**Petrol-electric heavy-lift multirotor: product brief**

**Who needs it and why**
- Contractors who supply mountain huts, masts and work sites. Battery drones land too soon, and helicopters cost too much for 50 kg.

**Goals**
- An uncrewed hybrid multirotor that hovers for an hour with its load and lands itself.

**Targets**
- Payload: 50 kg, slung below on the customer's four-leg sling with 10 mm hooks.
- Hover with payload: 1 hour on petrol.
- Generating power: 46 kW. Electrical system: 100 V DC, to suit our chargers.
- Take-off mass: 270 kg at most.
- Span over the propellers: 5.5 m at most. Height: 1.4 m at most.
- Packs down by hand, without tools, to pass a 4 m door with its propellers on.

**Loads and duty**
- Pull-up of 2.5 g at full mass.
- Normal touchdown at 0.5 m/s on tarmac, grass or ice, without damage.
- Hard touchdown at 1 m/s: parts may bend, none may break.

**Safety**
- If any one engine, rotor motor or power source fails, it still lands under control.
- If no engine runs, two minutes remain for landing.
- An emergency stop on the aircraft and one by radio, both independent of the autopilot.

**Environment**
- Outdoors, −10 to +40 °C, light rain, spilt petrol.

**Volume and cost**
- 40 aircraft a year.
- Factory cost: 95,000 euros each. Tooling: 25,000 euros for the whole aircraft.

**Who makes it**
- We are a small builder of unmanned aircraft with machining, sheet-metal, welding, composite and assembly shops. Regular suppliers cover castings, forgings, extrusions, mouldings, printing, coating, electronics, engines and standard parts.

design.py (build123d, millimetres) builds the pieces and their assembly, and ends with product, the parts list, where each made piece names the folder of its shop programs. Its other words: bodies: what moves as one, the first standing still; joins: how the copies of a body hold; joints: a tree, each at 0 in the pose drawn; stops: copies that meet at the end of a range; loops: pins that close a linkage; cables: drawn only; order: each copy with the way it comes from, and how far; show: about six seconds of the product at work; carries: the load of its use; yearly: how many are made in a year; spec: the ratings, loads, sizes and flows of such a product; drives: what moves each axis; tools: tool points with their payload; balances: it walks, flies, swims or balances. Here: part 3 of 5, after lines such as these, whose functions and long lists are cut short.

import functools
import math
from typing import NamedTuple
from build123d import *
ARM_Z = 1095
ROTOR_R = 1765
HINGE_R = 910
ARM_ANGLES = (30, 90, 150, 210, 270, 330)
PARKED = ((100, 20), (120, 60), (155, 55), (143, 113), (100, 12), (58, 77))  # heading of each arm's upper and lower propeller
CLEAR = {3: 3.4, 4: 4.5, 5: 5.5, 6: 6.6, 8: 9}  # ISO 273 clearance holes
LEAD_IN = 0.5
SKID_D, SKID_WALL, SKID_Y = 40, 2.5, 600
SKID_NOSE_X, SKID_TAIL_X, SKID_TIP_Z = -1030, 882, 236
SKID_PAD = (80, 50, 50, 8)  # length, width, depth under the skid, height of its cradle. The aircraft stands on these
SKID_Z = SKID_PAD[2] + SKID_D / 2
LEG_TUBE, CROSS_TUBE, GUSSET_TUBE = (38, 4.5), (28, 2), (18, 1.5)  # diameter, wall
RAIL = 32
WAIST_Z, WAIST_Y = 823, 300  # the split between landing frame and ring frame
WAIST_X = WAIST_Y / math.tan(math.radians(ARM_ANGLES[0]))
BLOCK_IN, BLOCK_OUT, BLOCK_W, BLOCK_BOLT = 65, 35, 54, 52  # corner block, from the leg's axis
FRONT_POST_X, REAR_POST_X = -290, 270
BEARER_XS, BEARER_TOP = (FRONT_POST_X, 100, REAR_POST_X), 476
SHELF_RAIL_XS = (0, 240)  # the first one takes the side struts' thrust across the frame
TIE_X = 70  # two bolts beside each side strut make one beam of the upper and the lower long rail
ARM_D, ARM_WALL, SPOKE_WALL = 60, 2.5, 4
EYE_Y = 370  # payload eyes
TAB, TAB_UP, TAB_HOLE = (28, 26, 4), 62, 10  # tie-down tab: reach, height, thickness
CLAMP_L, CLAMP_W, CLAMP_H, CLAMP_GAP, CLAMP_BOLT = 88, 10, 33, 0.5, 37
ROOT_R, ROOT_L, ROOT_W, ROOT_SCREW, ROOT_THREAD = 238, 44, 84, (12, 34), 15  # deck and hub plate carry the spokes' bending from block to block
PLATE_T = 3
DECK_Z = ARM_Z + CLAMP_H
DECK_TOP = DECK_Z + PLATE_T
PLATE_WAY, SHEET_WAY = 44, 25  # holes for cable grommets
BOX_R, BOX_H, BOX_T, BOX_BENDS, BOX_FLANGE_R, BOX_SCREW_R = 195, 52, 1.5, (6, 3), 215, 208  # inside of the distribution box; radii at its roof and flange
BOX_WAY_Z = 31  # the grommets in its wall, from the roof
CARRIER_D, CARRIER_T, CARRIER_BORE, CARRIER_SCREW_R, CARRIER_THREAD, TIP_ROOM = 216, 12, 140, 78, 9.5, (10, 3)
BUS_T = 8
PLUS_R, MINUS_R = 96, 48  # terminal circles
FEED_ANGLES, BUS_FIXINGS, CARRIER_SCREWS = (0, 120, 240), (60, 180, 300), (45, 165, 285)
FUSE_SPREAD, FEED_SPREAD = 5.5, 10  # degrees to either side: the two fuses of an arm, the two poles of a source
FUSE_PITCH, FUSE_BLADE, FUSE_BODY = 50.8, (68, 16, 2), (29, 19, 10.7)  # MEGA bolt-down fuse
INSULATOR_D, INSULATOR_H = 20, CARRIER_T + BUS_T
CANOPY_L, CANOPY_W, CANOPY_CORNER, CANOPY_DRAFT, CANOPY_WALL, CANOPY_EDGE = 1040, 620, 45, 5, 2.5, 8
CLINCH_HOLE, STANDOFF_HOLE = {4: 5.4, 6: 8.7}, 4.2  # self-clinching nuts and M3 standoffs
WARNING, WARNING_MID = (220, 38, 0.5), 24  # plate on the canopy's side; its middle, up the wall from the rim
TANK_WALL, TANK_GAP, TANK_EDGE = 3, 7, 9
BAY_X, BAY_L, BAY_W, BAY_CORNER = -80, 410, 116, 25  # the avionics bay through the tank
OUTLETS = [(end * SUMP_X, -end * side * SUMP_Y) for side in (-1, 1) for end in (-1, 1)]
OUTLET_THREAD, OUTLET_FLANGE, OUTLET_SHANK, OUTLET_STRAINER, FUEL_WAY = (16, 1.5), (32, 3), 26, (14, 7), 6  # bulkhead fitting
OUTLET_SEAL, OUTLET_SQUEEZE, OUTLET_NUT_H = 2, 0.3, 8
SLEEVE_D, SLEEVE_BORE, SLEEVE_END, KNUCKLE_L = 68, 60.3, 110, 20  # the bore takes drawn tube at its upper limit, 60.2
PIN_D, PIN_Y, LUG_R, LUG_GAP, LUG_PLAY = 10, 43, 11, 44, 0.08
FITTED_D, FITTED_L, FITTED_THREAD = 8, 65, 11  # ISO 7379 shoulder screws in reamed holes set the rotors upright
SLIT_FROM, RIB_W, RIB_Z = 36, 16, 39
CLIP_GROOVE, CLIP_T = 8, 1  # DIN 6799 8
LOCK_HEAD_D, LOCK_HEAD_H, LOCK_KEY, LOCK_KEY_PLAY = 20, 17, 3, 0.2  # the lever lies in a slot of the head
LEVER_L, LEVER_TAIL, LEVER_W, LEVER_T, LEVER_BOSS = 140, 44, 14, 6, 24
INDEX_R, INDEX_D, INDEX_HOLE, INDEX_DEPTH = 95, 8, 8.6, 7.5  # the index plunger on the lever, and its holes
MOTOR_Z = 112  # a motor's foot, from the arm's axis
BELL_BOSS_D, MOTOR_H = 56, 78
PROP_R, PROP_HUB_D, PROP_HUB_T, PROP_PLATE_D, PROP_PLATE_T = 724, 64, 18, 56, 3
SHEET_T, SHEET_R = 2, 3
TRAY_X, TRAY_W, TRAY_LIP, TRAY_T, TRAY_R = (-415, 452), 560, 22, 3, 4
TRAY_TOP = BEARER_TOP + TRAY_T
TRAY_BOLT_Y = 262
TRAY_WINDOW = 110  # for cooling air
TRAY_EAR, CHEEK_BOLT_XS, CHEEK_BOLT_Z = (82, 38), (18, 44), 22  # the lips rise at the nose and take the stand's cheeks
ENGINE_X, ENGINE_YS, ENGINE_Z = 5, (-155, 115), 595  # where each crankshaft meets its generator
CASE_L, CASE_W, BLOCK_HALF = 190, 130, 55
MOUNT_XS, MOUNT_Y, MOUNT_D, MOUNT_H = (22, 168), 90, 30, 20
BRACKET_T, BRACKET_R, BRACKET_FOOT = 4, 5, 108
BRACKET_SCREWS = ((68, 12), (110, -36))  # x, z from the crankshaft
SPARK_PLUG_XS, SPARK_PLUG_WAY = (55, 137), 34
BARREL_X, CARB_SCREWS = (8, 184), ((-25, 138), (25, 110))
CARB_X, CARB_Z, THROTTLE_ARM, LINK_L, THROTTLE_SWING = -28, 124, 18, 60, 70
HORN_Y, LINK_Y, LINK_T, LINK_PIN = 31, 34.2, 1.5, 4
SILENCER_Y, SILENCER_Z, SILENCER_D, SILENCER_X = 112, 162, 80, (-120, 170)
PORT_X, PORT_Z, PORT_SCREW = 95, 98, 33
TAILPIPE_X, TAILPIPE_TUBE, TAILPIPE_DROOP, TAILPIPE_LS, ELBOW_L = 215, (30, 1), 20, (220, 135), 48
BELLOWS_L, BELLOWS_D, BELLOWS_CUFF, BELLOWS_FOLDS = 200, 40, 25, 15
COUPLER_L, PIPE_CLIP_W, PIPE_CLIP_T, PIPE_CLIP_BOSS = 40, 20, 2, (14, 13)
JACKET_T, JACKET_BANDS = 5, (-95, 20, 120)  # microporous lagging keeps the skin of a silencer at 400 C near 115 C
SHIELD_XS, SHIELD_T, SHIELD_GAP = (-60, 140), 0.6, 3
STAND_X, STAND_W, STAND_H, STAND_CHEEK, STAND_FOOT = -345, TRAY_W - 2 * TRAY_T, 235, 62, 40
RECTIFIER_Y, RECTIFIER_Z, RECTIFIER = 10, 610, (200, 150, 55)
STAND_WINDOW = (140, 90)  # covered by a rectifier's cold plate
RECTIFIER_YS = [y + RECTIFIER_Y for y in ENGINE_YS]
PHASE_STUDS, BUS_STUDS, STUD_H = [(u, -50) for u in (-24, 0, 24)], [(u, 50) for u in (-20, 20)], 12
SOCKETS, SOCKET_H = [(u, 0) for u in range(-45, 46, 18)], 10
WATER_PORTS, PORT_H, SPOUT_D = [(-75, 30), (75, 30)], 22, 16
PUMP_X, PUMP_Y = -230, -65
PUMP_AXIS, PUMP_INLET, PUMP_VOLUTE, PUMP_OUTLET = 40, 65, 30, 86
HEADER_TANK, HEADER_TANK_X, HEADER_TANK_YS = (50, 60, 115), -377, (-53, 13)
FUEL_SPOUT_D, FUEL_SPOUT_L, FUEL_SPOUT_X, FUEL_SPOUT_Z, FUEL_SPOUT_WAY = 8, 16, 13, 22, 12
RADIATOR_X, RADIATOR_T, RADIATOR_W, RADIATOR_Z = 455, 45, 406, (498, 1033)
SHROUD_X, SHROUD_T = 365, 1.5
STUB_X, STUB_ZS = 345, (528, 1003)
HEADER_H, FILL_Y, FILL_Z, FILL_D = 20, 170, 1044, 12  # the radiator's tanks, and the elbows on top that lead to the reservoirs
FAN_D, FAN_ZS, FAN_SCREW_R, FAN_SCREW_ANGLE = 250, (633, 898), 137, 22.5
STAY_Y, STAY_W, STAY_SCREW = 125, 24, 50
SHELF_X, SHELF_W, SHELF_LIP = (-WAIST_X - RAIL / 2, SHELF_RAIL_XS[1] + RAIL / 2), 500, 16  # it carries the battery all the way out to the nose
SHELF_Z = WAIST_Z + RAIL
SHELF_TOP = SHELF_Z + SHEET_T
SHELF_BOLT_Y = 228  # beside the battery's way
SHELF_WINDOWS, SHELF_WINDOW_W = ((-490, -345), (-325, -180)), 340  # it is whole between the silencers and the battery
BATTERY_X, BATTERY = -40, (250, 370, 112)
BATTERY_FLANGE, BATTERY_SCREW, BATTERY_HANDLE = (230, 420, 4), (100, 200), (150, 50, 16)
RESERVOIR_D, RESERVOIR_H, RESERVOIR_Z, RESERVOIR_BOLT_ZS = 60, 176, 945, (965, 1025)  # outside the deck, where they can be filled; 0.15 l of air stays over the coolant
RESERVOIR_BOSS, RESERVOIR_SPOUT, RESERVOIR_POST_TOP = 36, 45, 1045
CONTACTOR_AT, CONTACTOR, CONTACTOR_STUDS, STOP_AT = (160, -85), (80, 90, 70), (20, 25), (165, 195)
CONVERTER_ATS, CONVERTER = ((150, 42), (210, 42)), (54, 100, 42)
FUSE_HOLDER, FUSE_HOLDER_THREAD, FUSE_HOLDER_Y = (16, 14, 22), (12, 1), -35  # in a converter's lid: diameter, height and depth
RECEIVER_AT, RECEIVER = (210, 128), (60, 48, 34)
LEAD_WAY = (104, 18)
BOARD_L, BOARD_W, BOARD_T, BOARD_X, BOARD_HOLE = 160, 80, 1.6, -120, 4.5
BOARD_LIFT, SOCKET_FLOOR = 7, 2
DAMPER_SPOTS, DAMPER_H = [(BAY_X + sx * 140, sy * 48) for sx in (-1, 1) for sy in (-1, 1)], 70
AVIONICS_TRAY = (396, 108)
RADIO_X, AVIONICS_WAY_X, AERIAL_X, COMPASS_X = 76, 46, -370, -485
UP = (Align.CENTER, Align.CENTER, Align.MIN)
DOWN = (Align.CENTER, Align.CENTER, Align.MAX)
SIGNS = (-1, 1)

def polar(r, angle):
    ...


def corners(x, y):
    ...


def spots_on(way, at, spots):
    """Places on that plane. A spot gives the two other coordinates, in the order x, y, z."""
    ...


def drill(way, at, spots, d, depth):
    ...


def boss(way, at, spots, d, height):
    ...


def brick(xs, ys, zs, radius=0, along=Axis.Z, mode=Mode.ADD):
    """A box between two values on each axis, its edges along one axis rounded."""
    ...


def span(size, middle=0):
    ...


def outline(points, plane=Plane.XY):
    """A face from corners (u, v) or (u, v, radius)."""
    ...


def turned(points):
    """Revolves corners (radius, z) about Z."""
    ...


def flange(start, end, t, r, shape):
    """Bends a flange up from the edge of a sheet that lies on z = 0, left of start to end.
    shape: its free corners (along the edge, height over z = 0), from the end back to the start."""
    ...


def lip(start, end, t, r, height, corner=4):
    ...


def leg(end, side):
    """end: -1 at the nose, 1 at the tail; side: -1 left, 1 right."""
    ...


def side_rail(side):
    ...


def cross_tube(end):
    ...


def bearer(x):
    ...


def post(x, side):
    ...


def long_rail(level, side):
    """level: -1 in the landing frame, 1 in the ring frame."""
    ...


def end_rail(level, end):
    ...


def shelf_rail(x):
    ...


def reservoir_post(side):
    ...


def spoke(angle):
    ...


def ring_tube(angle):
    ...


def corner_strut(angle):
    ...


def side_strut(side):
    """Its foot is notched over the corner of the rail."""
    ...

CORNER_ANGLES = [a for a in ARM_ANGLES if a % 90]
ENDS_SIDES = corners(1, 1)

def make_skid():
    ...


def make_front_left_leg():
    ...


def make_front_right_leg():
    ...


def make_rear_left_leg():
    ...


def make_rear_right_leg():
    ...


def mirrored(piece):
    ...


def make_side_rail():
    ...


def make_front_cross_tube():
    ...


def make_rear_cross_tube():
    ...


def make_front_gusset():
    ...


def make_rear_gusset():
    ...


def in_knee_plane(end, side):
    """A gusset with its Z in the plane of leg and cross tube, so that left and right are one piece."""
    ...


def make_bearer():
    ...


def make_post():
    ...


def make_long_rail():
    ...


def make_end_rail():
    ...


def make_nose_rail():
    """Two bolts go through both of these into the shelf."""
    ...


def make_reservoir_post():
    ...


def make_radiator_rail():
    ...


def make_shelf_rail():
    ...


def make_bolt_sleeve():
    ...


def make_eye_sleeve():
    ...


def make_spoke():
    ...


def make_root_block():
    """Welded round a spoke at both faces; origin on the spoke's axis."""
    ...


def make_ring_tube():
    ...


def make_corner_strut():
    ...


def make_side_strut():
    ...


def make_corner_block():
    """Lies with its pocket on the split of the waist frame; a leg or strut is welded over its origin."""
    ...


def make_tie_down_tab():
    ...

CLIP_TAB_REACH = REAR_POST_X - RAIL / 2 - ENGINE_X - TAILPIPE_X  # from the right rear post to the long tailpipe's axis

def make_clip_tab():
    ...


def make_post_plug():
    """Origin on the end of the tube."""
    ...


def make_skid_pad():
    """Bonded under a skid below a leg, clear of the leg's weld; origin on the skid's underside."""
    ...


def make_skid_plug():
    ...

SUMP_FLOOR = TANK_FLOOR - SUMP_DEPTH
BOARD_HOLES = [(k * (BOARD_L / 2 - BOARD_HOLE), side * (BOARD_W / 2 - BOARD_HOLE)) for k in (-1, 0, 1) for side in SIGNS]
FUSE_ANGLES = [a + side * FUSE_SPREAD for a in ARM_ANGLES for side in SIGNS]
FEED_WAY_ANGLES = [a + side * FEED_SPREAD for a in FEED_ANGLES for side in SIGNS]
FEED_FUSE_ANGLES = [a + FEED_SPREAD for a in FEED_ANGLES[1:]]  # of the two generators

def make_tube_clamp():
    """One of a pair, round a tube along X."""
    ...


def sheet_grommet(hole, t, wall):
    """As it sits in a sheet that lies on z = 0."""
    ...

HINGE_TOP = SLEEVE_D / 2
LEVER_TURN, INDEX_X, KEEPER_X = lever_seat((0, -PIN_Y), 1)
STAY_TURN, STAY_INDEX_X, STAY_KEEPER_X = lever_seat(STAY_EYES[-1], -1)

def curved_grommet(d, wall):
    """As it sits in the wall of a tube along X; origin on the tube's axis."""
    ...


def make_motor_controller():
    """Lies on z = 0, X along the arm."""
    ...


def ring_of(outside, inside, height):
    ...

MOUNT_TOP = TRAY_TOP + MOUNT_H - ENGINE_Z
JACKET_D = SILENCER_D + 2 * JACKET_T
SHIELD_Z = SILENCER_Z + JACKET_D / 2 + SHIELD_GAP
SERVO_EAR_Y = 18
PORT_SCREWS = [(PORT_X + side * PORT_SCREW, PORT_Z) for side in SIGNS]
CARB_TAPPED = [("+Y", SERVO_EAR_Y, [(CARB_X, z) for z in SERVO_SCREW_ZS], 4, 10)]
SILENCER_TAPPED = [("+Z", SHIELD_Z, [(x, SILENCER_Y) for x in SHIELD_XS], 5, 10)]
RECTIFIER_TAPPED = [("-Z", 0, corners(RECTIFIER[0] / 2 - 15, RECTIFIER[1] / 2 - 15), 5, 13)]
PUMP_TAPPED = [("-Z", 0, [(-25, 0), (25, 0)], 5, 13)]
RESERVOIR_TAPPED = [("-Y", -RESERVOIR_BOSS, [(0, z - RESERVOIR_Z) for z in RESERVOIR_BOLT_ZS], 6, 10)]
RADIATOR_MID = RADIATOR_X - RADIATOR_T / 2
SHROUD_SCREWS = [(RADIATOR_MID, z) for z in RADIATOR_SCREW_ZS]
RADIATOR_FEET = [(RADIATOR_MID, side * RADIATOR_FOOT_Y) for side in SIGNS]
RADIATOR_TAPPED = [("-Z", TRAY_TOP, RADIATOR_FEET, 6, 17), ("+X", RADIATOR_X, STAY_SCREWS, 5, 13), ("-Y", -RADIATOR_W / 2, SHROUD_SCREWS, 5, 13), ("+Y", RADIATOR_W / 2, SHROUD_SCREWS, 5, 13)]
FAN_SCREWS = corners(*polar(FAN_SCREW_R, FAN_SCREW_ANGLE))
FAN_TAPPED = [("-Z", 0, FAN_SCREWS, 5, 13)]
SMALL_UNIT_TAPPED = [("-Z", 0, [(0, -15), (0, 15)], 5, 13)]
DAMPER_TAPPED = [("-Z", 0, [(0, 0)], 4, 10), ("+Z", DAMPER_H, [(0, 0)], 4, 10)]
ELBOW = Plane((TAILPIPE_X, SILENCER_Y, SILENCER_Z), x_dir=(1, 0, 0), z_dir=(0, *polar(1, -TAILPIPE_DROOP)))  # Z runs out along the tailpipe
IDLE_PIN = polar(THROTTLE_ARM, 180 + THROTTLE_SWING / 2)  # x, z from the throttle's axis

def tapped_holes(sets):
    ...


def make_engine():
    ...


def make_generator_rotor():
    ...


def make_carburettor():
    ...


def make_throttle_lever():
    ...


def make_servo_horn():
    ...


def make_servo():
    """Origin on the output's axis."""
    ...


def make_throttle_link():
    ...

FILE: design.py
def make_air_filter():
    with BuildPart() as box:
        brick((-138, -60), span(84), (94, 184), 14, Axis.X)
        boss("+X", -60, [(0, CARB_Z)], 44, 7)
        drill("+X", -53, [(0, CARB_Z)], 36, 15)
        for z in range(112, 170, 12):
            brick((-138, -134), span(56), span(5, z), mode=Mode.SUBTRACT)
    return box.part


def make_silencer():
    (front, rear), mouth = SILENCER_X, ELBOW.offset(ELBOW_L)
    with BuildPart() as silencer:
        boss("+X", front - JACKET_T, [(SILENCER_Y, SILENCER_Z)], JACKET_D, rear - front + 2 * JACKET_T)
        fillet(silencer.edges().filter_by(GeomType.CIRCLE), 12 + JACKET_T)
        for x in JACKET_BANDS:
            boss("+X", x, [(SILENCER_Y, SILENCER_Z)], JACKET_D + 1, 10)
        brick(span(88, PORT_X), (BLOCK_HALF, BLOCK_HALF + 6), span(42, PORT_Z), 12, Axis.Y)
        for points, d in (([(PORT_X, BLOCK_HALF + 3, PORT_Z), (PORT_X, SILENCER_Y, PORT_Z), (PORT_X, SILENCER_Y, SILENCER_Z)], 36), ([(rear - 5, SILENCER_Y, SILENCER_Z), ELBOW.origin, mouth.origin], TAILPIPE_TUBE[0])):
            with BuildLine() as pipe:
                FilletPolyline(*points, radius=26)
            with BuildSketch(Plane(points[0], z_dir=Vector(points[1]) - Vector(points[0]))):
                Circle(d / 2)
            sweep(path=pipe.line)
        boss("+Z", SILENCER_Z, SILENCER_TAPPED[0][2], 12, SHIELD_Z - SILENCER_Z)
        with Locations(mouth):
            Cylinder(TAILPIPE_TUBE[0] / 2 - TAILPIPE_TUBE[1], COUPLER_L / 2, align=DOWN, mode=Mode.SUBTRACT)
        drill("+Y", BLOCK_HALF + 6, PORT_SCREWS, CLEAR[6], 6)
        tapped_holes(SILENCER_TAPPED)
    return silencer.part


def tailpipe(length):
    d, wall = TAILPIPE_TUBE
    return ring_of(d, d - 2 * wall, length)


def make_long_tailpipe():
    return tailpipe(TAILPIPE_LS[0])


def make_short_tailpipe():
    return tailpipe(TAILPIPE_LS[1])


def make_exhaust_coupler():
    """A slit band over the butt joint of two pipes, with its two draw bolts."""
    r = TAILPIPE_TUBE[0] / 2
    with BuildPart() as coupler:
        Cylinder(r + 1.5, COUPLER_L)
        brick(span(10), (r, r + 11), span(COUPLER_L), 2)
        brick(span(2), (0, r + 11), span(COUPLER_L), mode=Mode.SUBTRACT)
        boss("+X", -9, [(r + 6, side * COUPLER_L / 4) for side in SIGNS], 8, 18)
        Cylinder(r, COUPLER_L, mode=Mode.SUBTRACT)
    return coupler.part


def make_exhaust_bellows():
    d, wall = TAILPIPE_TUBE
    r, pitch = d / 2, (BELLOWS_L - 2 * BELLOWS_CUFF) / BELLOWS_FOLDS
    fold = [(r, 0.2), (BELLOWS_D / 2, 0.3, 1.5), (BELLOWS_D / 2, 0.7, 1.5), (r, 0.8)]
    folds = [(x, BELLOWS_CUFF + (k + z) * pitch, *rest) for k in range(BELLOWS_FOLDS) for x, z, *rest in fold]
    with BuildPart() as bellows:
        turned([(r - wall, 0), (r, 0), *folds, (r, BELLOWS_L), (r - wall, BELLOWS_L)])
    return bellows.part


CLIP_DROP = TAILPIPE_TUBE[0] / 2 + PIPE_CLIP_T + PIPE_CLIP_BOSS[1]  # from the long pipe's axis to its tab
PIPE_CLIP_TAPPED = [("+Y", CLIP_DROP, [(0, 0)], 8, PIPE_CLIP_BOSS[1])]


def make_tailpipe_clip():
    """Round a pipe along Z; it stands on a welded nut on the side +Y."""
    r = TAILPIPE_TUBE[0] / 2 + PIPE_CLIP_T
    with BuildPart() as clip:
        Cylinder(r, PIPE_CLIP_W)
        boss("+Y", 0, [(0, 0)], PIPE_CLIP_BOSS[0], CLIP_DROP)
        brick(span(8), (-r - 9, 0), span(PIPE_CLIP_W), 2)  # the ears of its draw bolt
        boss("+X", -8, [(-r - 4.5, 0)], 7, 16)
        Cylinder(r - PIPE_CLIP_T, PIPE_CLIP_W, mode=Mode.SUBTRACT)
        tapped_holes(PIPE_CLIP_TAPPED)
    return clip.part


def make_heat_shield():
    """Lies on its back; fitted, its lips hang down beside the silencer."""
    (front, rear), r = SILENCER_X, 2
    half = JACKET_D / 2 + SHIELD_GAP - r
    with BuildPart() as shield:
        brick(SILENCER_X, span(2 * half), (0, SHIELD_T))
        lip((front, -half), (rear, -half), SHIELD_T, r, 52)
        lip((rear, half), (front, half), SHIELD_T, r, 52)
        drill("+Z", SHIELD_T, [(x, 0) for x in SHIELD_XS], CLEAR[5], SHIELD_T)
    return shield.part


def engine_bracket():
    """The left one: its foot lies on z = 0, its upright against the crankcase."""
    edge, front, rear = -CASE_W / 2 - BRACKET_T - BRACKET_R, 4, CASE_L - 4
    with BuildPart() as bracket:
        extrude(outline([(front, edge), (front, -BRACKET_FOOT, 10), (rear, -BRACKET_FOOT, 10), (rear, edge)]), BRACKET_T)
        length = rear - front
        upright = [(front, 30, 6), (32, 30, 6), (32, 150, 16), (104, 150, 40), (136, 30, 6), (rear, 30, 6)]
        flange((rear, edge), (front, edge), BRACKET_T, BRACKET_R, [(length - (x - front), *rest) for x, *rest in upright])
        drill("+Z", BRACKET_T, [(x, -MOUNT_Y) for x in MOUNT_XS], CLEAR[8], BRACKET_T)
        drill("+Y", -CASE_W / 2, [(x, z - MOUNT_TOP) for x, z in BRACKET_SCREWS], CLEAR[8], BRACKET_T)
    return bracket.part


def make_left_engine_bracket():
    return engine_bracket()


def make_right_engine_bracket():
    return mirrored(engine_bracket())


MOUNT_STUD = 16


def make_rubber_mount():
    with BuildPart() as mount:
        Cylinder(MOUNT_D / 2, MOUNT_H, align=UP)
        boss("+Z", -MOUNT_STUD, [(0, 0)], 8, MOUNT_H + 2 * MOUNT_STUD)
    return mount.part


# ---------------------------------------------------------------- tray, cooling and shelf
MOUNT_SPOTS = [(ENGINE_X + x, y + side * MOUNT_Y) for y in ENGINE_YS for side in SIGNS for x in MOUNT_XS]
TRAY_BOLTS = [(x, side * TRAY_BOLT_Y) for x in BEARER_XS for side in SIGNS]
TRAY_WINDOWS = [(x, y) for x in (-70, 100, 225) for y in ENGINE_YS] + [(-70, -20), (-215, -85), (-215, 185), (100, -20)] + [(350, y) for y in (-200, -70, 70, 200)]
STAND_BOLTS = [(STAND_X - STAND_FOOT + 16, side * (STAND_W / 2 - 60)) for side in SIGNS]
HEADER_TANK_ATS = [(HEADER_TANK_X, y) for y in HEADER_TANK_YS]
PUMP_ATS = [(PUMP_X, y + PUMP_Y) for y in ENGINE_YS]
CHEEK_BOLTS = [(STAND_X - x, BEARER_TOP + CHEEK_BOLT_Z) for x in CHEEK_BOLT_XS]
STUBS = [(y, z) for y in ENGINE_YS for z in STUB_ZS]
SHELF_BOLTS = [(x, side * SHELF_BOLT_Y) for x in (-WAIST_X, *SHELF_RAIL_XS) for side in SIGNS]
SMALL_UNITS = (CONTACTOR_AT, STOP_AT, RECEIVER_AT, *CONVERTER_ATS)
STAND_PLACE = Plane((STAND_X, 0, TRAY_TOP), x_dir=(0, -1, 0), z_dir=(-1, 0, 0)).location
SHROUD_PLACE = Plane((SHROUD_X, 0, 0), x_dir=(0, 1, 0), z_dir=(1, 0, 0)).location


def under(ats, sets):
    """The screw holes under units that stand at these spots."""
    return [(x + u, y + v) for x, y in ats for u, v in sets[0][2]]


def make_plant_tray():
    (front, rear), half, (ear_l, ear_h) = TRAY_X, TRAY_W / 2 - TRAY_T - TRAY_R, TRAY_EAR
    rim = [(0, ear_h, 4), (ear_l, ear_h, 4), (ear_l + ear_h - TRAY_LIP, TRAY_LIP, 4), (rear - front, TRAY_LIP, 4)]  # from the nose
    with BuildPart() as tray:
        brick(TRAY_X, span(2 * half), (0, TRAY_T))
        flange((front, -half), (rear, -half), TRAY_T, TRAY_R, rim[::-1])
        flange((rear, half), (front, half), TRAY_T, TRAY_R, [(rear - front - x, *rest) for x, *rest in rim])
        for spots, d in (
            (MOUNT_SPOTS, CLEAR[8]),
            (STAND_BOLTS + RADIATOR_FEET, CLEAR[6]),
            (TRAY_BOLTS, CLINCH_HOLE[6]),
            (under(PUMP_ATS, PUMP_TAPPED) + under(HEADER_TANK_ATS, SMALL_UNIT_TAPPED), CLEAR[5]),
            (TRAY_WINDOWS, TRAY_WINDOW),
        ):
            drill("+Z", TRAY_T, spots, d, TRAY_T)
        drill("+Y", TRAY_W / 2, [(x, z - BEARER_TOP) for x, z in CHEEK_BOLTS], CLEAR[5], TRAY_W)
    return tray.part


def make_rectifier_stand():
    """Lies on its back: Y is up when it stands on its foot."""
    bend = SHEET_T + SHEET_R
    half, length = STAND_W / 2 - bend, STAND_H - bend
    with BuildPart() as stand:
        brick(span(2 * half), (bend, STAND_H), (0, SHEET_T))
        lip((-half, bend), (half, bend), SHEET_T, SHEET_R, STAND_FOOT)
        flange((half, bend), (half, STAND_H), SHEET_T, SHEET_R, [(length, 16, 4), (0, STAND_CHEEK, 4)])
        flange((-half, STAND_H), (-half, bend), SHEET_T, SHEET_R, [(length, STAND_CHEEK, 4), (0, 16, 4)])
        drill("+Z", SHEET_T, under([(-y, RECTIFIER_Z - TRAY_TOP) for y in RECTIFIER_YS], RECTIFIER_TAPPED), CLEAR[5], SHEET_T)
        for y in RECTIFIER_YS:
            brick(span(STAND_WINDOW[0], -y), span(STAND_WINDOW[1], RECTIFIER_Z - TRAY_TOP), (0, SHEET_T), 20, mode=Mode.SUBTRACT)
        drill("+Z", SHEET_T, [(-y, SHEET_T + FUEL_SPOUT_Z) for y in HEADER_TANK_YS], FUEL_SPOUT_WAY, SHEET_T)
        for spots, m in ((STAND_BOLTS, 6), (under(HEADER_TANK_ATS, SMALL_UNIT_TAPPED), 5)):
            drill("-Y", 0, [(-y, STAND_X - x) for x, y in spots], CLEAR[m], SHEET_T)
        drill("+X", STAND_W / 2, [(z - TRAY_TOP, STAND_X - x) for x, z in CHEEK_BOLTS], CLEAR[5], STAND_W)
    return stand.part


def make_rectifier():
    length, height, depth = RECTIFIER
    with BuildPart() as unit:
        brick(span(length), span(height), (0, 16), 6)  # cold plate
        brick(span(length - 8), span(height - 8), (16, depth), 10)
        boss("+Z", depth, PHASE_STUDS + BUS_STUDS, 16, STUD_H)
        boss("+Z", depth, WATER_PORTS, SPOUT_D, PORT_H)
        boss("+Z", depth, SOCKETS, 13, SOCKET_H)
        tapped_holes(RECTIFIER_TAPPED)
    return unit.part


def make_coolant_pump():
    with BuildPart() as pump:
        brick(span(70), span(36), (0, 18), 4)
        boss("+X", -45, [(0, PUMP_AXIS)], 54, 90)
        boss("+X", 0, [(0, PUMP_AXIS)], SPOUT_D, PUMP_INLET)
        boss("+Z", PUMP_AXIS, [(PUMP_VOLUTE, 0)], SPOUT_D, PUMP_OUTLET - PUMP_AXIS)
        tapped_holes(PUMP_TAPPED)
    return pump.part


def make_radiator():
    (low, high), xs = RADIATOR_Z, (RADIATOR_X - RADIATOR_T, RADIATOR_X)
    with BuildPart() as radiator:
        brick(xs, span(RADIATOR_W), RADIATOR_Z, 4, Axis.Y)
        for z0, z1 in ((low + HEADER_H + 4, WAIST_Z - STAY_SCREW - 12), (WAIST_Z + STAY_SCREW + 12, high - HEADER_H - 4)):
            with Locations((RADIATOR_X, 0, (z0 + z1) / 2)), GridLocations(1, 10, 1, 38):
                Box(6, 5, z1 - z0, mode=Mode.SUBTRACT)  # fins between the tubes
        for z in (low + HEADER_H, high - HEADER_H):
            brick((RADIATOR_X, RADIATOR_X + 1.5), span(RADIATOR_W), span(4, z))  # the seam of a tank
        for sign, side in zip("-+", SIGNS):
            boss("+Z", high, [(RADIATOR_MID, side * FILL_Y)], FILL_D + 4, FILL_Z - high + FILL_D / 2 + 2)
            boss(sign + "Y", side * FILL_Y, [(RADIATOR_MID, FILL_Z)], FILL_D, RADIATOR_W / 2 - FILL_Y)
        boss("-Z", low, RADIATOR_FEET, 28, low - TRAY_TOP)
        boss("-X", xs[0], STUBS, SPOUT_D, xs[0] - STUB_X)
        tapped_holes(RADIATOR_TAPPED)
    return radiator.part


def make_fan_shroud():
    """Lies on its face: X runs across the aircraft, Y is the height over the floor."""
    r, depth = 2, RADIATOR_X - SHROUD_X
    half, low, high = RADIATOR_W / 2 - r, RADIATOR_Z[0] + r + SHROUD_T, RADIATOR_Z[1] - r - SHROUD_T
    with BuildPart() as shroud:
        brick(span(2 * half), (low, high), (0, SHROUD_T))
        lip((-half, low), (half, low), SHROUD_T, r, depth - RADIATOR_T - 0.5, 2)
        lip((half, high), (-half, high), SHROUD_T, r, depth - RADIATOR_T - 0.5, 2)
        lip((half, low), (half, high), SHROUD_T, r, depth)
        lip((-half, high), (-half, low), SHROUD_T, r, depth)
        drill("+Z", SHROUD_T, [(0, z) for z in FAN_ZS], FAN_D, SHROUD_T)
        drill("+Z", SHROUD_T, under([(0, z) for z in FAN_ZS], FAN_TAPPED), CLEAR[5], SHROUD_T)
        drill("+Z", SHROUD_T, STUBS, 26, SHROUD_T)
        drill("+X", RADIATOR_W, [(z, x - SHROUD_X) for x, z in SHROUD_SCREWS], CLEAR[5], 2 * RADIATOR_W)
    return shroud.part


def make_fan_frame():
    with BuildPart() as frame:
        Cylinder(FAN_D / 2 + 4, 42, align=UP)
        boss("+Z", 0, FAN_SCREWS, 22, 16)
        drill("+Z", 42, [(0, 0)], FAN_D, 42)
        with Locations((0, 0, 36)), PolarLocations(FAN_D / 4 + 1, 8):
            Box(FAN_D / 2, 5, 6, align=UP)
        for r in range(42, FAN_D // 2, 10):  # finger guard
            turned([(r - 1, 39), (r + 1, 39), (r + 1, 42), (r - 1, 42)])
        boss("+Z", 10, [(0, 0)], 64, 32)
        drill("-Z", 10, [(0, 0)], 8.1, 20)
        tapped_holes(FAN_TAPPED)
    return frame.part


def make_fan_impeller():
    with BuildPart() as impeller:
        Cylinder(38, 28, align=UP)
        with Locations((0, 0, 15)), PolarLocations(FAN_D / 4 + 14, 7):
            Box(FAN_D / 2 - 38, 46, 2, rotation=(28, 0, 0))
        drill("+Z", 30, [(0, 0)], 66, 24)
        boss("+Z", 0, [(0, 0)], 8, 29.9)
    return impeller.part


STAY_REACH = WAIST_X - RAIL / 2 - RADIATOR_X


def make_radiator_stay():
    """A hat section: its crown lies on z = 0 against the rail, its brims on the radiator."""
    t, r, wall, brim = SHEET_T, SHEET_R, RAIL + 2, STAY_SCREW + 12
    half = [(wall + t, 0, r + t), (wall + t, STAY_REACH - t, r), (brim, STAY_REACH - t), (brim, STAY_REACH), (wall, STAY_REACH, r + t), (wall, t, r)]
    with BuildPart() as stay:
        extrude(outline(half + [(-x, *rest) for x, *rest in half[::-1]], Plane.XZ), STAY_W / 2, both=True)
        drill("+Z", t, [(RAIL / 2, 0)], CLEAR[6], t)
        drill("+Z", STAY_REACH, [(side * STAY_SCREW, 0) for side in SIGNS], CLEAR[5], t)
    return stay.part


BATTERY_SCREWS = [(BATTERY_X + x, y) for x, y in corners(*BATTERY_SCREW)]
UNIT_SCREWS = under(SMALL_UNITS, SMALL_UNIT_TAPPED)


def make_shelf():
    (front, rear), half = SHELF_X, SHELF_W / 2 - SHEET_T - SHEET_R
    with BuildPart() as shelf:
        brick(SHELF_X, span(2 * half), (0, SHEET_T))
        lip((front, -half), (rear, -half), SHEET_T, SHEET_R, SHELF_LIP)
        lip((rear, half), (front, half), SHEET_T, SHEET_R, SHELF_LIP)
        for xs in SHELF_WINDOWS:
            brick(xs, span(SHELF_WINDOW_W), (0, SHEET_T), 30, mode=Mode.SUBTRACT)
        for spots, d in (
            (SHELF_BOLTS + BATTERY_SCREWS, CLINCH_HOLE[6]),
            (UNIT_SCREWS, CLEAR[5]),
            ([LEAD_WAY], SHEET_WAY),
            ([(ENGINE_X + x, y) for x in SPARK_PLUG_XS for y in ENGINE_YS], SPARK_PLUG_WAY),
        ):
            drill("+Z", SHEET_T, spots, d, SHEET_T)
    return shelf.part


PLUG_AT = (28, 48)  # x, z on the battery's left face

def make_battery():
    (length, width, height), (grip, reach, bar) = BATTERY, BATTERY_HANDLE
    with BuildPart() as battery:
        brick(span(length), span(width), (0, height - 14), 10)
        brick(span(length + 4), span(width + 4), (height - 14, height), 12)
        brick(span(50, PLUG_AT[0]), (-width / 2, -width / 2 + 12), span(40, PLUG_AT[1]), mode=Mode.SUBTRACT)
        brick(span(BATTERY_FLANGE[0]), span(BATTERY_FLANGE[1]), (0, BATTERY_FLANGE[2]), 8)
        brick((-length / 2 - reach, bar - length / 2), span(grip), span(bar, height / 2), bar)  # handle
        brick((bar - length / 2 - reach, -length / 2), span(grip - 2 * bar), span(bar, height / 2), bar / 2, mode=Mode.SUBTRACT)
        drill("+Z", BATTERY_FLANGE[2], corners(*BATTERY_SCREW), CLEAR[6], BATTERY_FLANGE[2])
    return battery.part


def make_battery_plug():
    with BuildPart() as plug:
        brick(span(50), (0, 12), span(40))
        brick(span(68), (-34, 0), span(58), 5, Axis.Y)
        for x in (-20, 0, 20):
            brick(span(4, x), (-34, -31), span(46), mode=Mode.SUBTRACT)
    return plug.part


def make_reservoir():
    """The right one as it stands, with its bosses toward -Y. The left one is turned half round."""
    r, shoulder = RESERVOIR_D / 2, RESERVOIR_H - 14
    with BuildPart() as tank:
        turned([(0, 0), (r, 0, 5), (r, shoulder, 5), (14, shoulder), (14, shoulder + 4), (17, shoulder + 4), (17, RESERVOIR_H, 2), (0, RESERVOIR_H)])
        boss("-Y", 0, RESERVOIR_TAPPED[0][2], 18, RESERVOIR_BOSS)
        boss("+X", -RESERVOIR_SPOUT, [(0, FILL_Z - RESERVOIR_Z)], FILL_D, 2 * RESERVOIR_SPOUT)  # a spout on either side; the spare one is capped
        tapped_holes(RESERVOIR_TAPPED)
    return tank.part


def make_contactor():
    with BuildPart() as contactor:
        brick(span(CONTACTOR[0]), span(CONTACTOR[1]), (0, CONTACTOR[2]), 10)
        boss("+Z", CONTACTOR[2], corners(*CONTACTOR_STUDS), 16, STUD_H)
        tapped_holes(SMALL_UNIT_TAPPED)
    return contactor.part


def make_converter():
    width, length, height = CONVERTER
    with BuildPart() as converter:
        brick(span(width), span(length), (0, height), 3, Axis.Y)
        with Locations((0, 0, height)), GridLocations(8, 1, 6, 1):
            Box(4, length - 60, 12, mode=Mode.SUBTRACT)
        drill("+Z", height, [(0, FUSE_HOLDER_Y)], FUSE_HOLDER_THREAD[0], FUSE_HOLDER[2] + 2)
        tapped_holes(SMALL_UNIT_TAPPED)
    return converter.part


def make_fuse_holder():
    """Origin under its collar."""
    (d, height, depth), r = FUSE_HOLDER, FUSE_HOLDER_THREAD[0] / 2
    with BuildPart() as holder:
        turned([(0, -depth), (r - LEAD_IN, -depth), (r, LEAD_IN - depth), (r, 0), (d / 2, 0), (d / 2, 4), (r, 4), (r, height, 2), (0, height)])
    return holder.part


def make_stop_button():
    with BuildPart() as button:
        brick(span(68), span(60), (0, 68), 6, Axis.Y)
        boss("+Y", 30, [(0, 38)], 22, 16)
        boss("+Y", 46, [(0, 38)], 40, 12)
        tapped_holes(SMALL_UNIT_TAPPED)
    return button.part


def make_stop_receiver():
    length, width, height = RECEIVER
    with BuildPart() as receiver:
        brick(span(length), span(width), (0, height), 5)
        boss("+Z", height, [(length / 2 - 10, 0)], 9, 80)  # aerial
        tapped_holes(SMALL_UNIT_TAPPED)
    return receiver.part


EYE_SHANK = 45


def make_payload_eye():
    """The eye swivels on its shoulder to face the pull."""
    with BuildPart() as eye:
        with Locations((0, 0, 22)):
            Torus(14, 4, rotation=(0, 90, 0))
        turned([(0, 0), (10, 0), (10, 3), (7, 3), (7, 4), (10, 4), (10, 10), (0, 10)])
        Cylinder(4, EYE_SHANK, align=DOWN)
    return eye.part


# ---------------------------------------------------------------- avionics
def make_interface_board():
    with BuildPart() as board:
        brick(span(BOARD_L), span(BOARD_W), (0, BOARD_T), 3)
        drill("+Z", BOARD_T, BOARD_HOLES, 3.2, BOARD_T)
    return board.part


def make_avionics_tray():
    with BuildPart() as tray:
        brick(span(AVIONICS_TRAY[0], BAY_X), span(AVIONICS_TRAY[1]), (0, SHEET_T), 22)
        drill("+Z", SHEET_T, DAMPER_SPOTS, CLEAR[4], SHEET_T)
        drill("+Z", SHEET_T, [(side * AVIONICS_WAY_X, 0) for side in SIGNS], SHEET_WAY, SHEET_T)
    return tray.part


def make_damper():
    with BuildPart() as damper:
        Cylinder(4, DAMPER_H, align=UP)
        boss("+Z", DAMPER_H - 22, [(0, 0)], 11, 14)
        tapped_holes(DAMPER_TAPPED)
    return damper.part


def make_autopilot():
    with BuildPart() as unit:
        brick(span(46), span(94), (0, 18), 4)
        brick(span(38), span(38), (18, 40), 3)
    return unit.part


def make_antenna():
    with BuildPart() as antenna:
        turned([(0, 0), (22, 0), (22, 10), (15, 14), (14, 58, 6), (0, 58)])
    return antenna.part


def make_compass():
    """Hangs under the nose of the deck, clear of the heavy leads."""
    with BuildPart() as compass:
        turned([(0, 0), (20, 0), (20, 12, 3), (0, 12)])
    return compass.part


def make_radio():
    with BuildPart() as radio:
        brick(span(70), span(56), (0, 20), 4)
    return radio.part


def make_radio_aerial():
    """Hangs under the deck, where it sees the ground."""
    with BuildPart() as aerial:
        turned([(0, 0), (20, 0), (20, 14, 2), (6, 14), (5, 52, 3), (0, 52)])
    return aerial.part


# ---------------------------------------------------------------- standard fasteners
HEX_KEY = {3: 2.5, 4: 3, 5: 4, 6: 5, 8: 6}


def screw(m, length, head, key):
    with BuildPart() as part:
        turned([(0, -length), (m / 2 - 0.5, -length), (m / 2, 0.5 - length), (m / 2, 0), *head])
        with BuildSketch(Plane.XY.offset(head[-1][1])):
            RegularPolygon(key / 2, 6, major_radius=False)
        extrude(amount=-0.55 * head[-1][1], mode=Mode.SUBTRACT)
    return part.part


@functools.cache
def cap_screw(m, length):
    """ISO 4762."""
    r = {3: 5.5, 4: 7, 5: 8.5, 6: 10, 8: 13}[m] / 2
    return screw(m, length, [(r, 0), (r, 0.9 * m), (0.9 * r, m), (0, m)], HEX_KEY[m])


@functools.cache
def button_screw(m, length):
    """ISO 7380."""
    r, h = {3: 5.7, 4: 7.6, 5: 9.5, 6: 10.5, 8: 14}[m] / 2, 0.55 * m
    return screw(m, length, [(r, 0), (r, 0.15 * h), (0.9 * r, 0.4 * h), (0.5 * r, h), (0, h)], 0.62 * m)


@functools.cache
def nut(m):
    """ISO 7040."""
    flats, body, height = {5: (8, 4.7, 6.2), 6: (10, 5.2, 7), 8: (13, 6.8, 9.2)}[m]
    with BuildPart() as part:
        with BuildSketch():
            RegularPolygon(flats / 2, 6, major_radius=False)
        extrude(amount=body)
        with Locations((0, 0, body)):
            Cone(0.47 * flats, 0.4 * flats, height - body, align=UP)
        drill("+Z", height, [(0, 0)], m, height)
    return part.part


def flanged_screw(length):
    """ISO 7380-2 M6: its collar spreads the load over a crush sleeve."""
    return screw(6, length, [(6.8, 0), (6.8, 1.2), (5, 1.2), (2.7, 3.3), (0, 3.3)], 4)


def make_shoulder_screw():
    """ISO 7379, f9."""
    r, end = FITTED_D / 2 - 0.015, -FITTED_L - FITTED_THREAD
    with BuildPart() as part:
        turned([(0, end), (2.5, end), (3, end + 0.5), (3, -FITTED_L), (r - 0.3, -FITTED_L), (r, 0.3 - FITTED_L), (r, 0), (6.5, 0), (6.5, 5), (6, 5.5), (0, 5.5)])
        with BuildSketch(Plane.XY.offset(5.5)):
            RegularPolygon(2, 6, major_radius=False)
        extrude(amount=-3.3, mode=Mode.SUBTRACT)
    return part.part


def make_flanged_nut():
    """DIN 6926 M6."""
    with BuildPart() as part:
        add(ring_of(14.2, 6, 2.1))
        with Locations((0, 0, 2.1)):
            add(nut(6))
    return part.part


@functools.cache
def e_clip(groove, outside, t):
    """DIN 6799, open toward +X."""
    with BuildPart() as clip:
        add(ring_of(outside, groove, t))
        extrude(outline([(0, 0), (outside, -0.55 * outside), (outside, 0.55 * outside)]), t, mode=Mode.SUBTRACT)
    return clip.part


def clinch_nut(m):
    (body, height), shank = {4: (7.9, 2), 6: (11, 4)}[m], CLINCH_HOLE[m] / 2
    with BuildPart() as part:
        turned([(m / 2, -0.9), (shank, -0.9), (shank, 0), (body / 2, 0), (body / 2, height), (m / 2, height)])
    return part.part


def thumb_screw(m, length):
    """DIN 464."""
    knob, height, rim = {4: (8, 9.5, 3.5), 6: (12, 15, 5)}[m]
    with BuildPart() as part:
        turned([(0, -length), (m / 2, -length), (m / 2, 0), (m, 0), (m, height - rim - 0.5), (knob, height - rim), (knob, height), (0, height)])
    return part.part


# ---------------------------------------------------------------- where things stand
FLIP = Rot(180, 0, 0)
ARMS = [Pos(0, 0, ARM_Z) * Rot(0, 0, a) for a in ARM_ANGLES]
HINGES = [arm * Pos(HINGE_R, 0, 0) for arm in ARMS]
PODS = [arm * Pos(ROTOR_R, 0, 0) for arm in ARMS]
LOCKS = [hinge * Pos(0, -PIN_Y, HINGE_TOP) * Rot(0, 0, LEVER_TURN) for hinge in HINGES]
PLUNGERS = [lock * Pos(INDEX_R, 0, LOCK_HEAD_H + LEVER_T) for lock in LOCKS]
KEEPERS = [hinge * Pos(x, 0, RIB_Z) for hinge in HINGES for x in (STAY_KEEPER_X, KEEPER_X)]
LINERS = [hinge * spots_on(face, side * KNUCKLE_L, [(0, 0)])[0] for hinge in HINGES for face, side in zip(("+X", "-X"), SIGNS)]
UNITS = [(k, low) for k in range(len(ARMS)) for low in (0, 1)]  # each arm's upper, then lower motor
MOTORS = [PODS[k] * Rot(180 * low, 0, 0) * Pos(0, 0, MOTOR_Z) for k, low in UNITS]
HEADINGS = [PODS[k] * Rot(0, 0, PARKED[k][low] - ARM_ANGLES[k]) for k, low in UNITS]
ROTORS = [heading * Rot(180 * low, 0, 0) * Pos(0, 0, MOTOR_Z) for heading, (k, low) in zip(HEADINGS, UNITS)]
PROPELLERS = [heading * Pos(0, 0, -(MOTOR_Z + MOTOR_H + PROP_HUB_T) if low else MOTOR_Z + MOTOR_H) for heading, (k, low) in zip(HEADINGS, UNITS)]
SPIN = [(-1) ** (k + low) for k, low in UNITS]  # 1: anticlockwise from above
SETS = [Pos(ENGINE_X, y, ENGINE_Z) for y in ENGINE_YS]
FANS = [Plane((SHROUD_X, 0, z), x_dir=(0, 1, 0), z_dir=(-1, 0, 0)).location for z in FAN_ZS]
RECTIFIERS = [Plane((STAND_X, y, RECTIFIER_Z), x_dir=(0, 1, 0), z_dir=(1, 0, 0)).location for y in RECTIFIER_YS]
BLOCKS = [Pos(end * WAIST_X, side * WAIST_Y, WAIST_Z) * Rot(0, 0, 90 - 90 * end) for end, side in ENDS_SIDES]
EYES = [(x, side * EYE_Y) for x in (FRONT_POST_X, REAR_POST_X) for side in SIGNS]
HUB_Z = ARM_Z - CLAMP_H
BOX = Pos(0, 0, HUB_Z + BOX_H) * FLIP  # what is in the box counts downward from its roof
PLUS_TOP, MINUS_TOP = CARRIER_T + BUS_T, INSULATOR_H + BUS_T
FUSE_TOP = PLUS_TOP + FUSE_BLADE[2]
FUSES = [BOX * Rot(0, 0, a) * Pos(PLUS_R, 0, PLUS_TOP) for a in FUSE_ANGLES]
ARM_LUGS = [fuse * Pos(FUSE_PITCH, 0, FUSE_BLADE[2]) for fuse in FUSES]
TWIN_LUGS = [BOX * Rot(0, 0, a) * Pos(MINUS_R, 0, MINUS_TOP) for a in ARM_ANGLES]
FEED_FUSES = [BOX * Rot(0, 0, a) * Pos(PLUS_R, 0, PLUS_TOP) for a in FEED_FUSE_ANGLES]
MINUS_AIM = -Vector(1, 0).get_angle(Vector(polar(BOX_R, FEED_SPREAD)) - Vector(MINUS_R, 0))  # a minus lug points at its grommet
PLUS_FEEDS = [BOX * Rot(0, 0, FEED_ANGLES[0] + FEED_SPREAD) * Pos(PLUS_R, 0, PLUS_TOP)] + [fuse * Pos(FUSE_PITCH, 0, FUSE_BLADE[2]) for fuse in FEED_FUSES]
FEEDS = [lug for a, plus in zip(FEED_ANGLES, PLUS_FEEDS) for lug in (plus, BOX * Rot(0, 0, a) * Pos(MINUS_R, 0, MINUS_TOP) * Rot(0, 0, MINUS_AIM))]
BOX_WAYS = [BOX * Rot(0, 0, a - 90) * Pos(0, 0, BOX_WAY_Z) * Rot(0, 90, 0) for a in FUSE_ANGLES + FEED_WAY_ANGLES]
OUTLET_Z = DECK_Z + SUMP_FLOOR + TANK_WALL + OUTLET_SEAL - OUTLET_SQUEEZE
VALVES = [Pos(x, y, OUTLET_Z - OUTLET_SHANK) * Rot(0, 0, 180 * (x < 0)) for x, y in OUTLETS]  # their spouts face the hub
HEADER_TANKS = [Pos(*at, TRAY_TOP + SHEET_T) for at in HEADER_TANK_ATS]
ELBOWS = [frame * ELBOW.offset(ELBOW_L).location for frame in SETS]
TAILPIPES = [ELBOWS[0] * Pos(0, 0, BELLOWS_L), ELBOWS[1]]
PIPE_CLIP = TAILPIPES[0] * Pos(0, 0, (WAIST_Y - (TAILPIPES[0] * Pos(0, CLIP_DROP + TAB[2] / 2, 0)).position.Y) / ELBOW.z_dir.Y)
CLIP_BOLT = PIPE_CLIP * Pos(0, CLIP_DROP + TAB[2], 0) * Rot(-90, 0, 0)
FUSE_HOLDERS = [Pos(x, y + FUSE_HOLDER_Y, SHELF_TOP + CONVERTER[2]) for x, y in CONVERTER_ATS]
RESERVOIRS = [Rot(0, 0, 90 - 90 * side) * Pos(side * REAR_POST_X, WAIST_Y + RAIL / 2 + RESERVOIR_BOSS, RESERVOIR_Z) for side in SIGNS]
BOARD_Z = DECK_TOP + BOARD_LIFT
AVIONICS_Z = DECK_TOP + DAMPER_H
LINK_AT = (CARB_X + IDLE_PIN[0], LINK_Y, CARB_Z + IDLE_PIN[1])
WAIST_BOLTS = [(end * (WAIST_X - BLOCK_BOLT), side * WAIST_Y) for end, side in ENDS_SIDES]
STAY_BOLTS = [(side * STAY_Y, WAIST_Z - RAIL / 2) for side in SIGNS]
NOSE_BOLTS, RAIL_BOLTS = SHELF_BOLTS[:2], SHELF_BOLTS[2:]
TIE_BOLTS = [(x, side * WAIST_Y) for side in SIGNS for x in (-TIE_X, TIE_X)]
BOARD_SPOTS = [(BOARD_X + x, y) for x, y in BOARD_HOLES]
WARNING_UP, WARNING_IN = polar(WARNING_MID, CANOPY_DRAFT)  # the canopy's side leans in by its draft
WARNINGS = [Plane((STOP_AT[0], side * (CANOPY_W / 2 - WARNING_IN), DECK_Z + WARNING_UP), x_dir=(1, 0, 0), z_dir=(0, side * WARNING_UP, WARNING_IN)).location for side in SIGNS]


def fix(piece, way, at, spots, frames=(Location(),)):
    """Copies of a screw, nut or other piece on a face, in each of the frames."""
    return [frame * place * piece for frame in frames for place in spots_on(way, at, spots)]


def each(piece, frames, own=Location()):
    return [frame * own * piece for frame in frames]


def tab_place(side):
    one = leg(-1, side)
    along = (one.b - one.a).normalized()
    aft = (Vector(1, 0, 0) - along * along.X).normalized()
    return Plane(one.a + along * TAB_UP + aft * LEG_TUBE[0] / 2, aft, aft.cross(along)).location * Pos(0, 0, -TAB[2] / 2)


if __name__ == "__main__":
    clamp, plug, grommet, controller = make_tube_clamp(), make_skid_plug(), curved_grommet(ARM_D, ARM_WALL), make_motor_controller()
    block, sleeve_6, e_clip_8, link_clip = make_corner_block(), make_bolt_sleeve(), e_clip(CLIP_GROOVE, 16, CLIP_T), e_clip(3.2, 7, 0.6)
    plate_grommet, thin_grommet = sheet_grommet(PLATE_WAY, PLATE_T, 2), sheet_grommet(SHEET_WAY, SHEET_T, 1.5)
    shoulder_screw, flanged_nut, rail_bolt = make_shoulder_screw(), make_flanged_nut(), flanged_screw(40)
    landing_sleeves = fix(sleeve_6, "-Z", BEARER_TOP, TRAY_BOLTS) + fix(sleeve_6, "-X", WAIST_X + RAIL / 2, STAY_BOLTS) + fix(sleeve_6, "-Z", WAIST_Z, NOSE_BOLTS + TIE_BOLTS)
    ring_sleeves = fix(sleeve_6, "-Z", SHELF_Z, NOSE_BOLTS + TIE_BOLTS + RAIL_BOLTS) + fix(sleeve_6, "-Y", -RESERVOIR_BOSS, RESERVOIR_TAPPED[0][2], RESERVOIRS)
    both_sides = [arm * turn for arm in ARMS for turn in (Location(), FLIP)]
    assembly = Compound(children=[
        *each(make_skid(), [Pos(0, side * SKID_Y, SKID_Z) for side in SIGNS]),  # Skid
        leg(-1, -1).place * make_front_left_leg(),  # Front left leg-1
        leg(-1, 1).place * make_front_right_leg(),  # Front right leg-1
        leg(1, -1).place * make_rear_left_leg(),  # Rear left leg-1
        leg(1, 1).place * make_rear_right_leg(),  # Rear right leg-1
        *each(make_side_rail(), [side_rail(side).place for side in SIGNS]),  # Side rail
        cross_tube(-1).place * make_front_cross_tube(),  # Front cross tube-1
        cross_tube(1).place * make_rear_cross_tube(),  # Rear cross tube-1
        *each(make_front_gusset(), [in_knee_plane(-1, side).place for side in SIGNS]),  # Front gusset
        *each(make_rear_gusset(), [in_knee_plane(1, side).place for side in SIGNS]),  # Rear gusset
        *each(make_tie_down_tab(), [tab_place(side) for side in SIGNS]),  # Tie-down tab
        CLIP_BOLT * Pos(CLIP_TAB_REACH, 0, -TAB[2]) * Rot(0, 0, 180) * make_clip_tab(),  # Clip tab-1
        *each(make_bearer(), [bearer(x).place for x in BEARER_XS]),  # Bearer
        *each(make_post(), [post(x, side).place for x in (FRONT_POST_X, REAR_POST_X) for side in SIGNS]),  # Post
        *each(block, BLOCKS, FLIP) + each(block, BLOCKS),  # Corner block
        *each(make_long_rail(), [long_rail(level, side).place for level, side in ENDS_SIDES]),  # Long rail
        *each(make_nose_rail(), [end_rail(level, -1).place for level in SIGNS]),  # Nose rail
        end_rail(1, 1).place * make_end_rail(),  # End rail-1
        end_rail(-1, 1).place * make_radiator_rail(),  # Radiator rail-1
        *each(make_shelf_rail(), [shelf_rail(x).place for x in SHELF_RAIL_XS]),  # Shelf rail
        *each(make_reservoir_post(), [reservoir_post(side).place for side in SIGNS]),  # Reservoir post
        *landing_sleeves + ring_sleeves,  # Bolt sleeve
        *each(make_eye_sleeve(), [spots_on("+X", x - RAIL / 2, [(y, BEARER_TOP - RAIL / 2)])[0] for x, y in EYES]),  # Eye sleeve
        *each(make_spoke(), [spoke(a).place for a in ARM_ANGLES]),  # Spoke
        *each(make_root_block(), ARMS, Pos(ROOT_R, 0, 0)),  # Root block
        *each(make_ring_tube(), [ring_tube(a).place for a in ARM_ANGLES]),  # Ring tube
        *each(make_corner_strut(), [corner_strut(a).place for a in CORNER_ANGLES]),  # Corner strut
        *each(make_side_strut(), [side_strut(side).place for side in SIGNS]),  # Side strut
        *fix(plug, "+X", SKID_TAIL_X, [(side * SKID_Y, SKID_Z) for side in SIGNS]) + fix(plug, "+Z", SKID_TIP_Z, [(SKID_NOSE_X, side * SKID_Y) for side in SIGNS]),  # Skid plug
        *fix(make_post_plug(), "+Z", RESERVOIR_POST_TOP, [(REAR_POST_X, side * WAIST_Y) for side in SIGNS]),  # Post plug
        *each(make_skid_pad(), [Pos(leg(end, side).a.X, side * SKID_Y, SKID_PAD[2]) for end, side in ENDS_SIDES]),  # Skid pad
        *fix(cap_screw(8, 75), "+Z", WAIST_Z + RAIL, WAIST_BOLTS),  # Waist bolt
        *fix(nut(8), "-Z", WAIST_Z - RAIL, WAIST_BOLTS),  # Waist nut
        *fix(cap_screw(6, 75), "-Z", WAIST_Z - RAIL, NOSE_BOLTS + TIE_BOLTS),  # Tie bolt
        *fix(flanged_nut, "+Z", SHELF_Z, TIE_BOLTS),  # Tie nut
        *each(make_payload_eye(), [spots_on("-X", x - RAIL / 2, [(y, BEARER_TOP - RAIL / 2)])[0] for x, y in EYES]),  # Payload eye
        *each(nut(8), [spots_on("+X", x + RAIL / 2, [(y, BEARER_TOP - RAIL / 2)])[0] for x, y in EYES]),  # Eye nut

        Pos(0, 0, BEARER_TOP) * make_plant_tray(),  # Plant tray-1
        *fix(clinch_nut(6), "+Z", TRAY_TOP, TRAY_BOLTS),  # Tray nut
        *fix(rail_bolt, "-Z", BEARER_TOP - RAIL, TRAY_BOLTS),  # Tray bolt
        *each(make_engine(), SETS),  # Engine
        *each(make_generator_rotor(), SETS),  # Generator rotor
        *each(make_left_engine_bracket(), SETS, Pos(0, 0, MOUNT_TOP)),  # Left engine bracket
        *each(make_right_engine_bracket(), SETS, Pos(0, 0, MOUNT_TOP)),  # Right engine bracket
        *fix(button_screw(8, 20), "-Y", -CASE_W / 2 - BRACKET_T, BRACKET_SCREWS, SETS),  # Left bracket screw
        *fix(button_screw(8, 20), "+Y", CASE_W / 2 + BRACKET_T, BRACKET_SCREWS, SETS),  # Right bracket screw
        *fix(make_rubber_mount(), "+Z", TRAY_TOP, MOUNT_SPOTS),  # Rubber mount
        *fix(nut(8), "+Z", TRAY_TOP + MOUNT_H + BRACKET_T, MOUNT_SPOTS),  # Upper mount nut
        *fix(nut(8), "-Z", BEARER_TOP, MOUNT_SPOTS),  # Lower mount nut
        *each(make_carburettor(), SETS),  # Carburettor
        *each(make_throttle_lever(), SETS, Pos(CARB_X, 0, CARB_Z)),  # Throttle lever
        *fix(cap_screw(5, 16), "-X", BARREL_X[0] - 6, CARB_SCREWS, SETS),  # Carburettor screw
        *each(make_servo(), SETS, Pos(CARB_X, 0, CARB_Z + LINK_L)),  # Servo
        *each(make_servo_horn(), SETS, Pos(CARB_X, 0, CARB_Z + LINK_L)),  # Servo horn
        *fix(button_screw(4, 10), "+Y", SERVO_EAR_Y + 2.5, CARB_TAPPED[0][2], SETS),  # Servo screw
        *each(make_throttle_link(), SETS, Plane(LINK_AT, x_dir=(0, 0, 1), z_dir=(0, 1, 0)).location),  # Throttle link
        *fix(link_clip, "+Y", LINK_Y + LINK_T + 0.22, [(LINK_AT[0], LINK_AT[2] + z) for z in (0, LINK_L)], SETS),  # Link clip
        *each(make_air_filter(), SETS),  # Air filter
        *each(make_silencer(), SETS),  # Silencer
        *fix(cap_screw(6, 16), "+Y", BLOCK_HALF + 6, PORT_SCREWS, SETS),  # Exhaust screw
        *each(make_heat_shield(), SETS, Pos(0, SILENCER_Y, SHIELD_Z + SHIELD_T) * FLIP),  # Heat shield
        *fix(button_screw(5, 8), "+Z", SHIELD_Z + SHIELD_T, SILENCER_TAPPED[0][2], SETS),  # Shield screw
        *each(make_exhaust_coupler(), ELBOWS + TAILPIPES[:1]),  # Exhaust coupler
        ELBOWS[0] * make_exhaust_bellows(),  # Exhaust bellows-1
        TAILPIPES[0] * make_long_tailpipe(),  # Long tailpipe-1
        TAILPIPES[1] * make_short_tailpipe(),  # Short tailpipe-1
        PIPE_CLIP * make_tailpipe_clip(),  # Tailpipe clip-1
        CLIP_BOLT * button_screw(8, 16),  # Clip bolt-1
        STAND_PLACE * make_rectifier_stand(),  # Rectifier stand-1
        *fix(cap_screw(6, 16), "+Z", TRAY_TOP + SHEET_T, STAND_BOLTS),  # Stand bolt
        *fix(nut(6), "-Z", BEARER_TOP, STAND_BOLTS),  # Stand nut
        *fix(button_screw(5, 12), "-Y", -TRAY_W / 2, CHEEK_BOLTS) + fix(button_screw(5, 12), "+Y", TRAY_W / 2, CHEEK_BOLTS),  # Cheek bolt
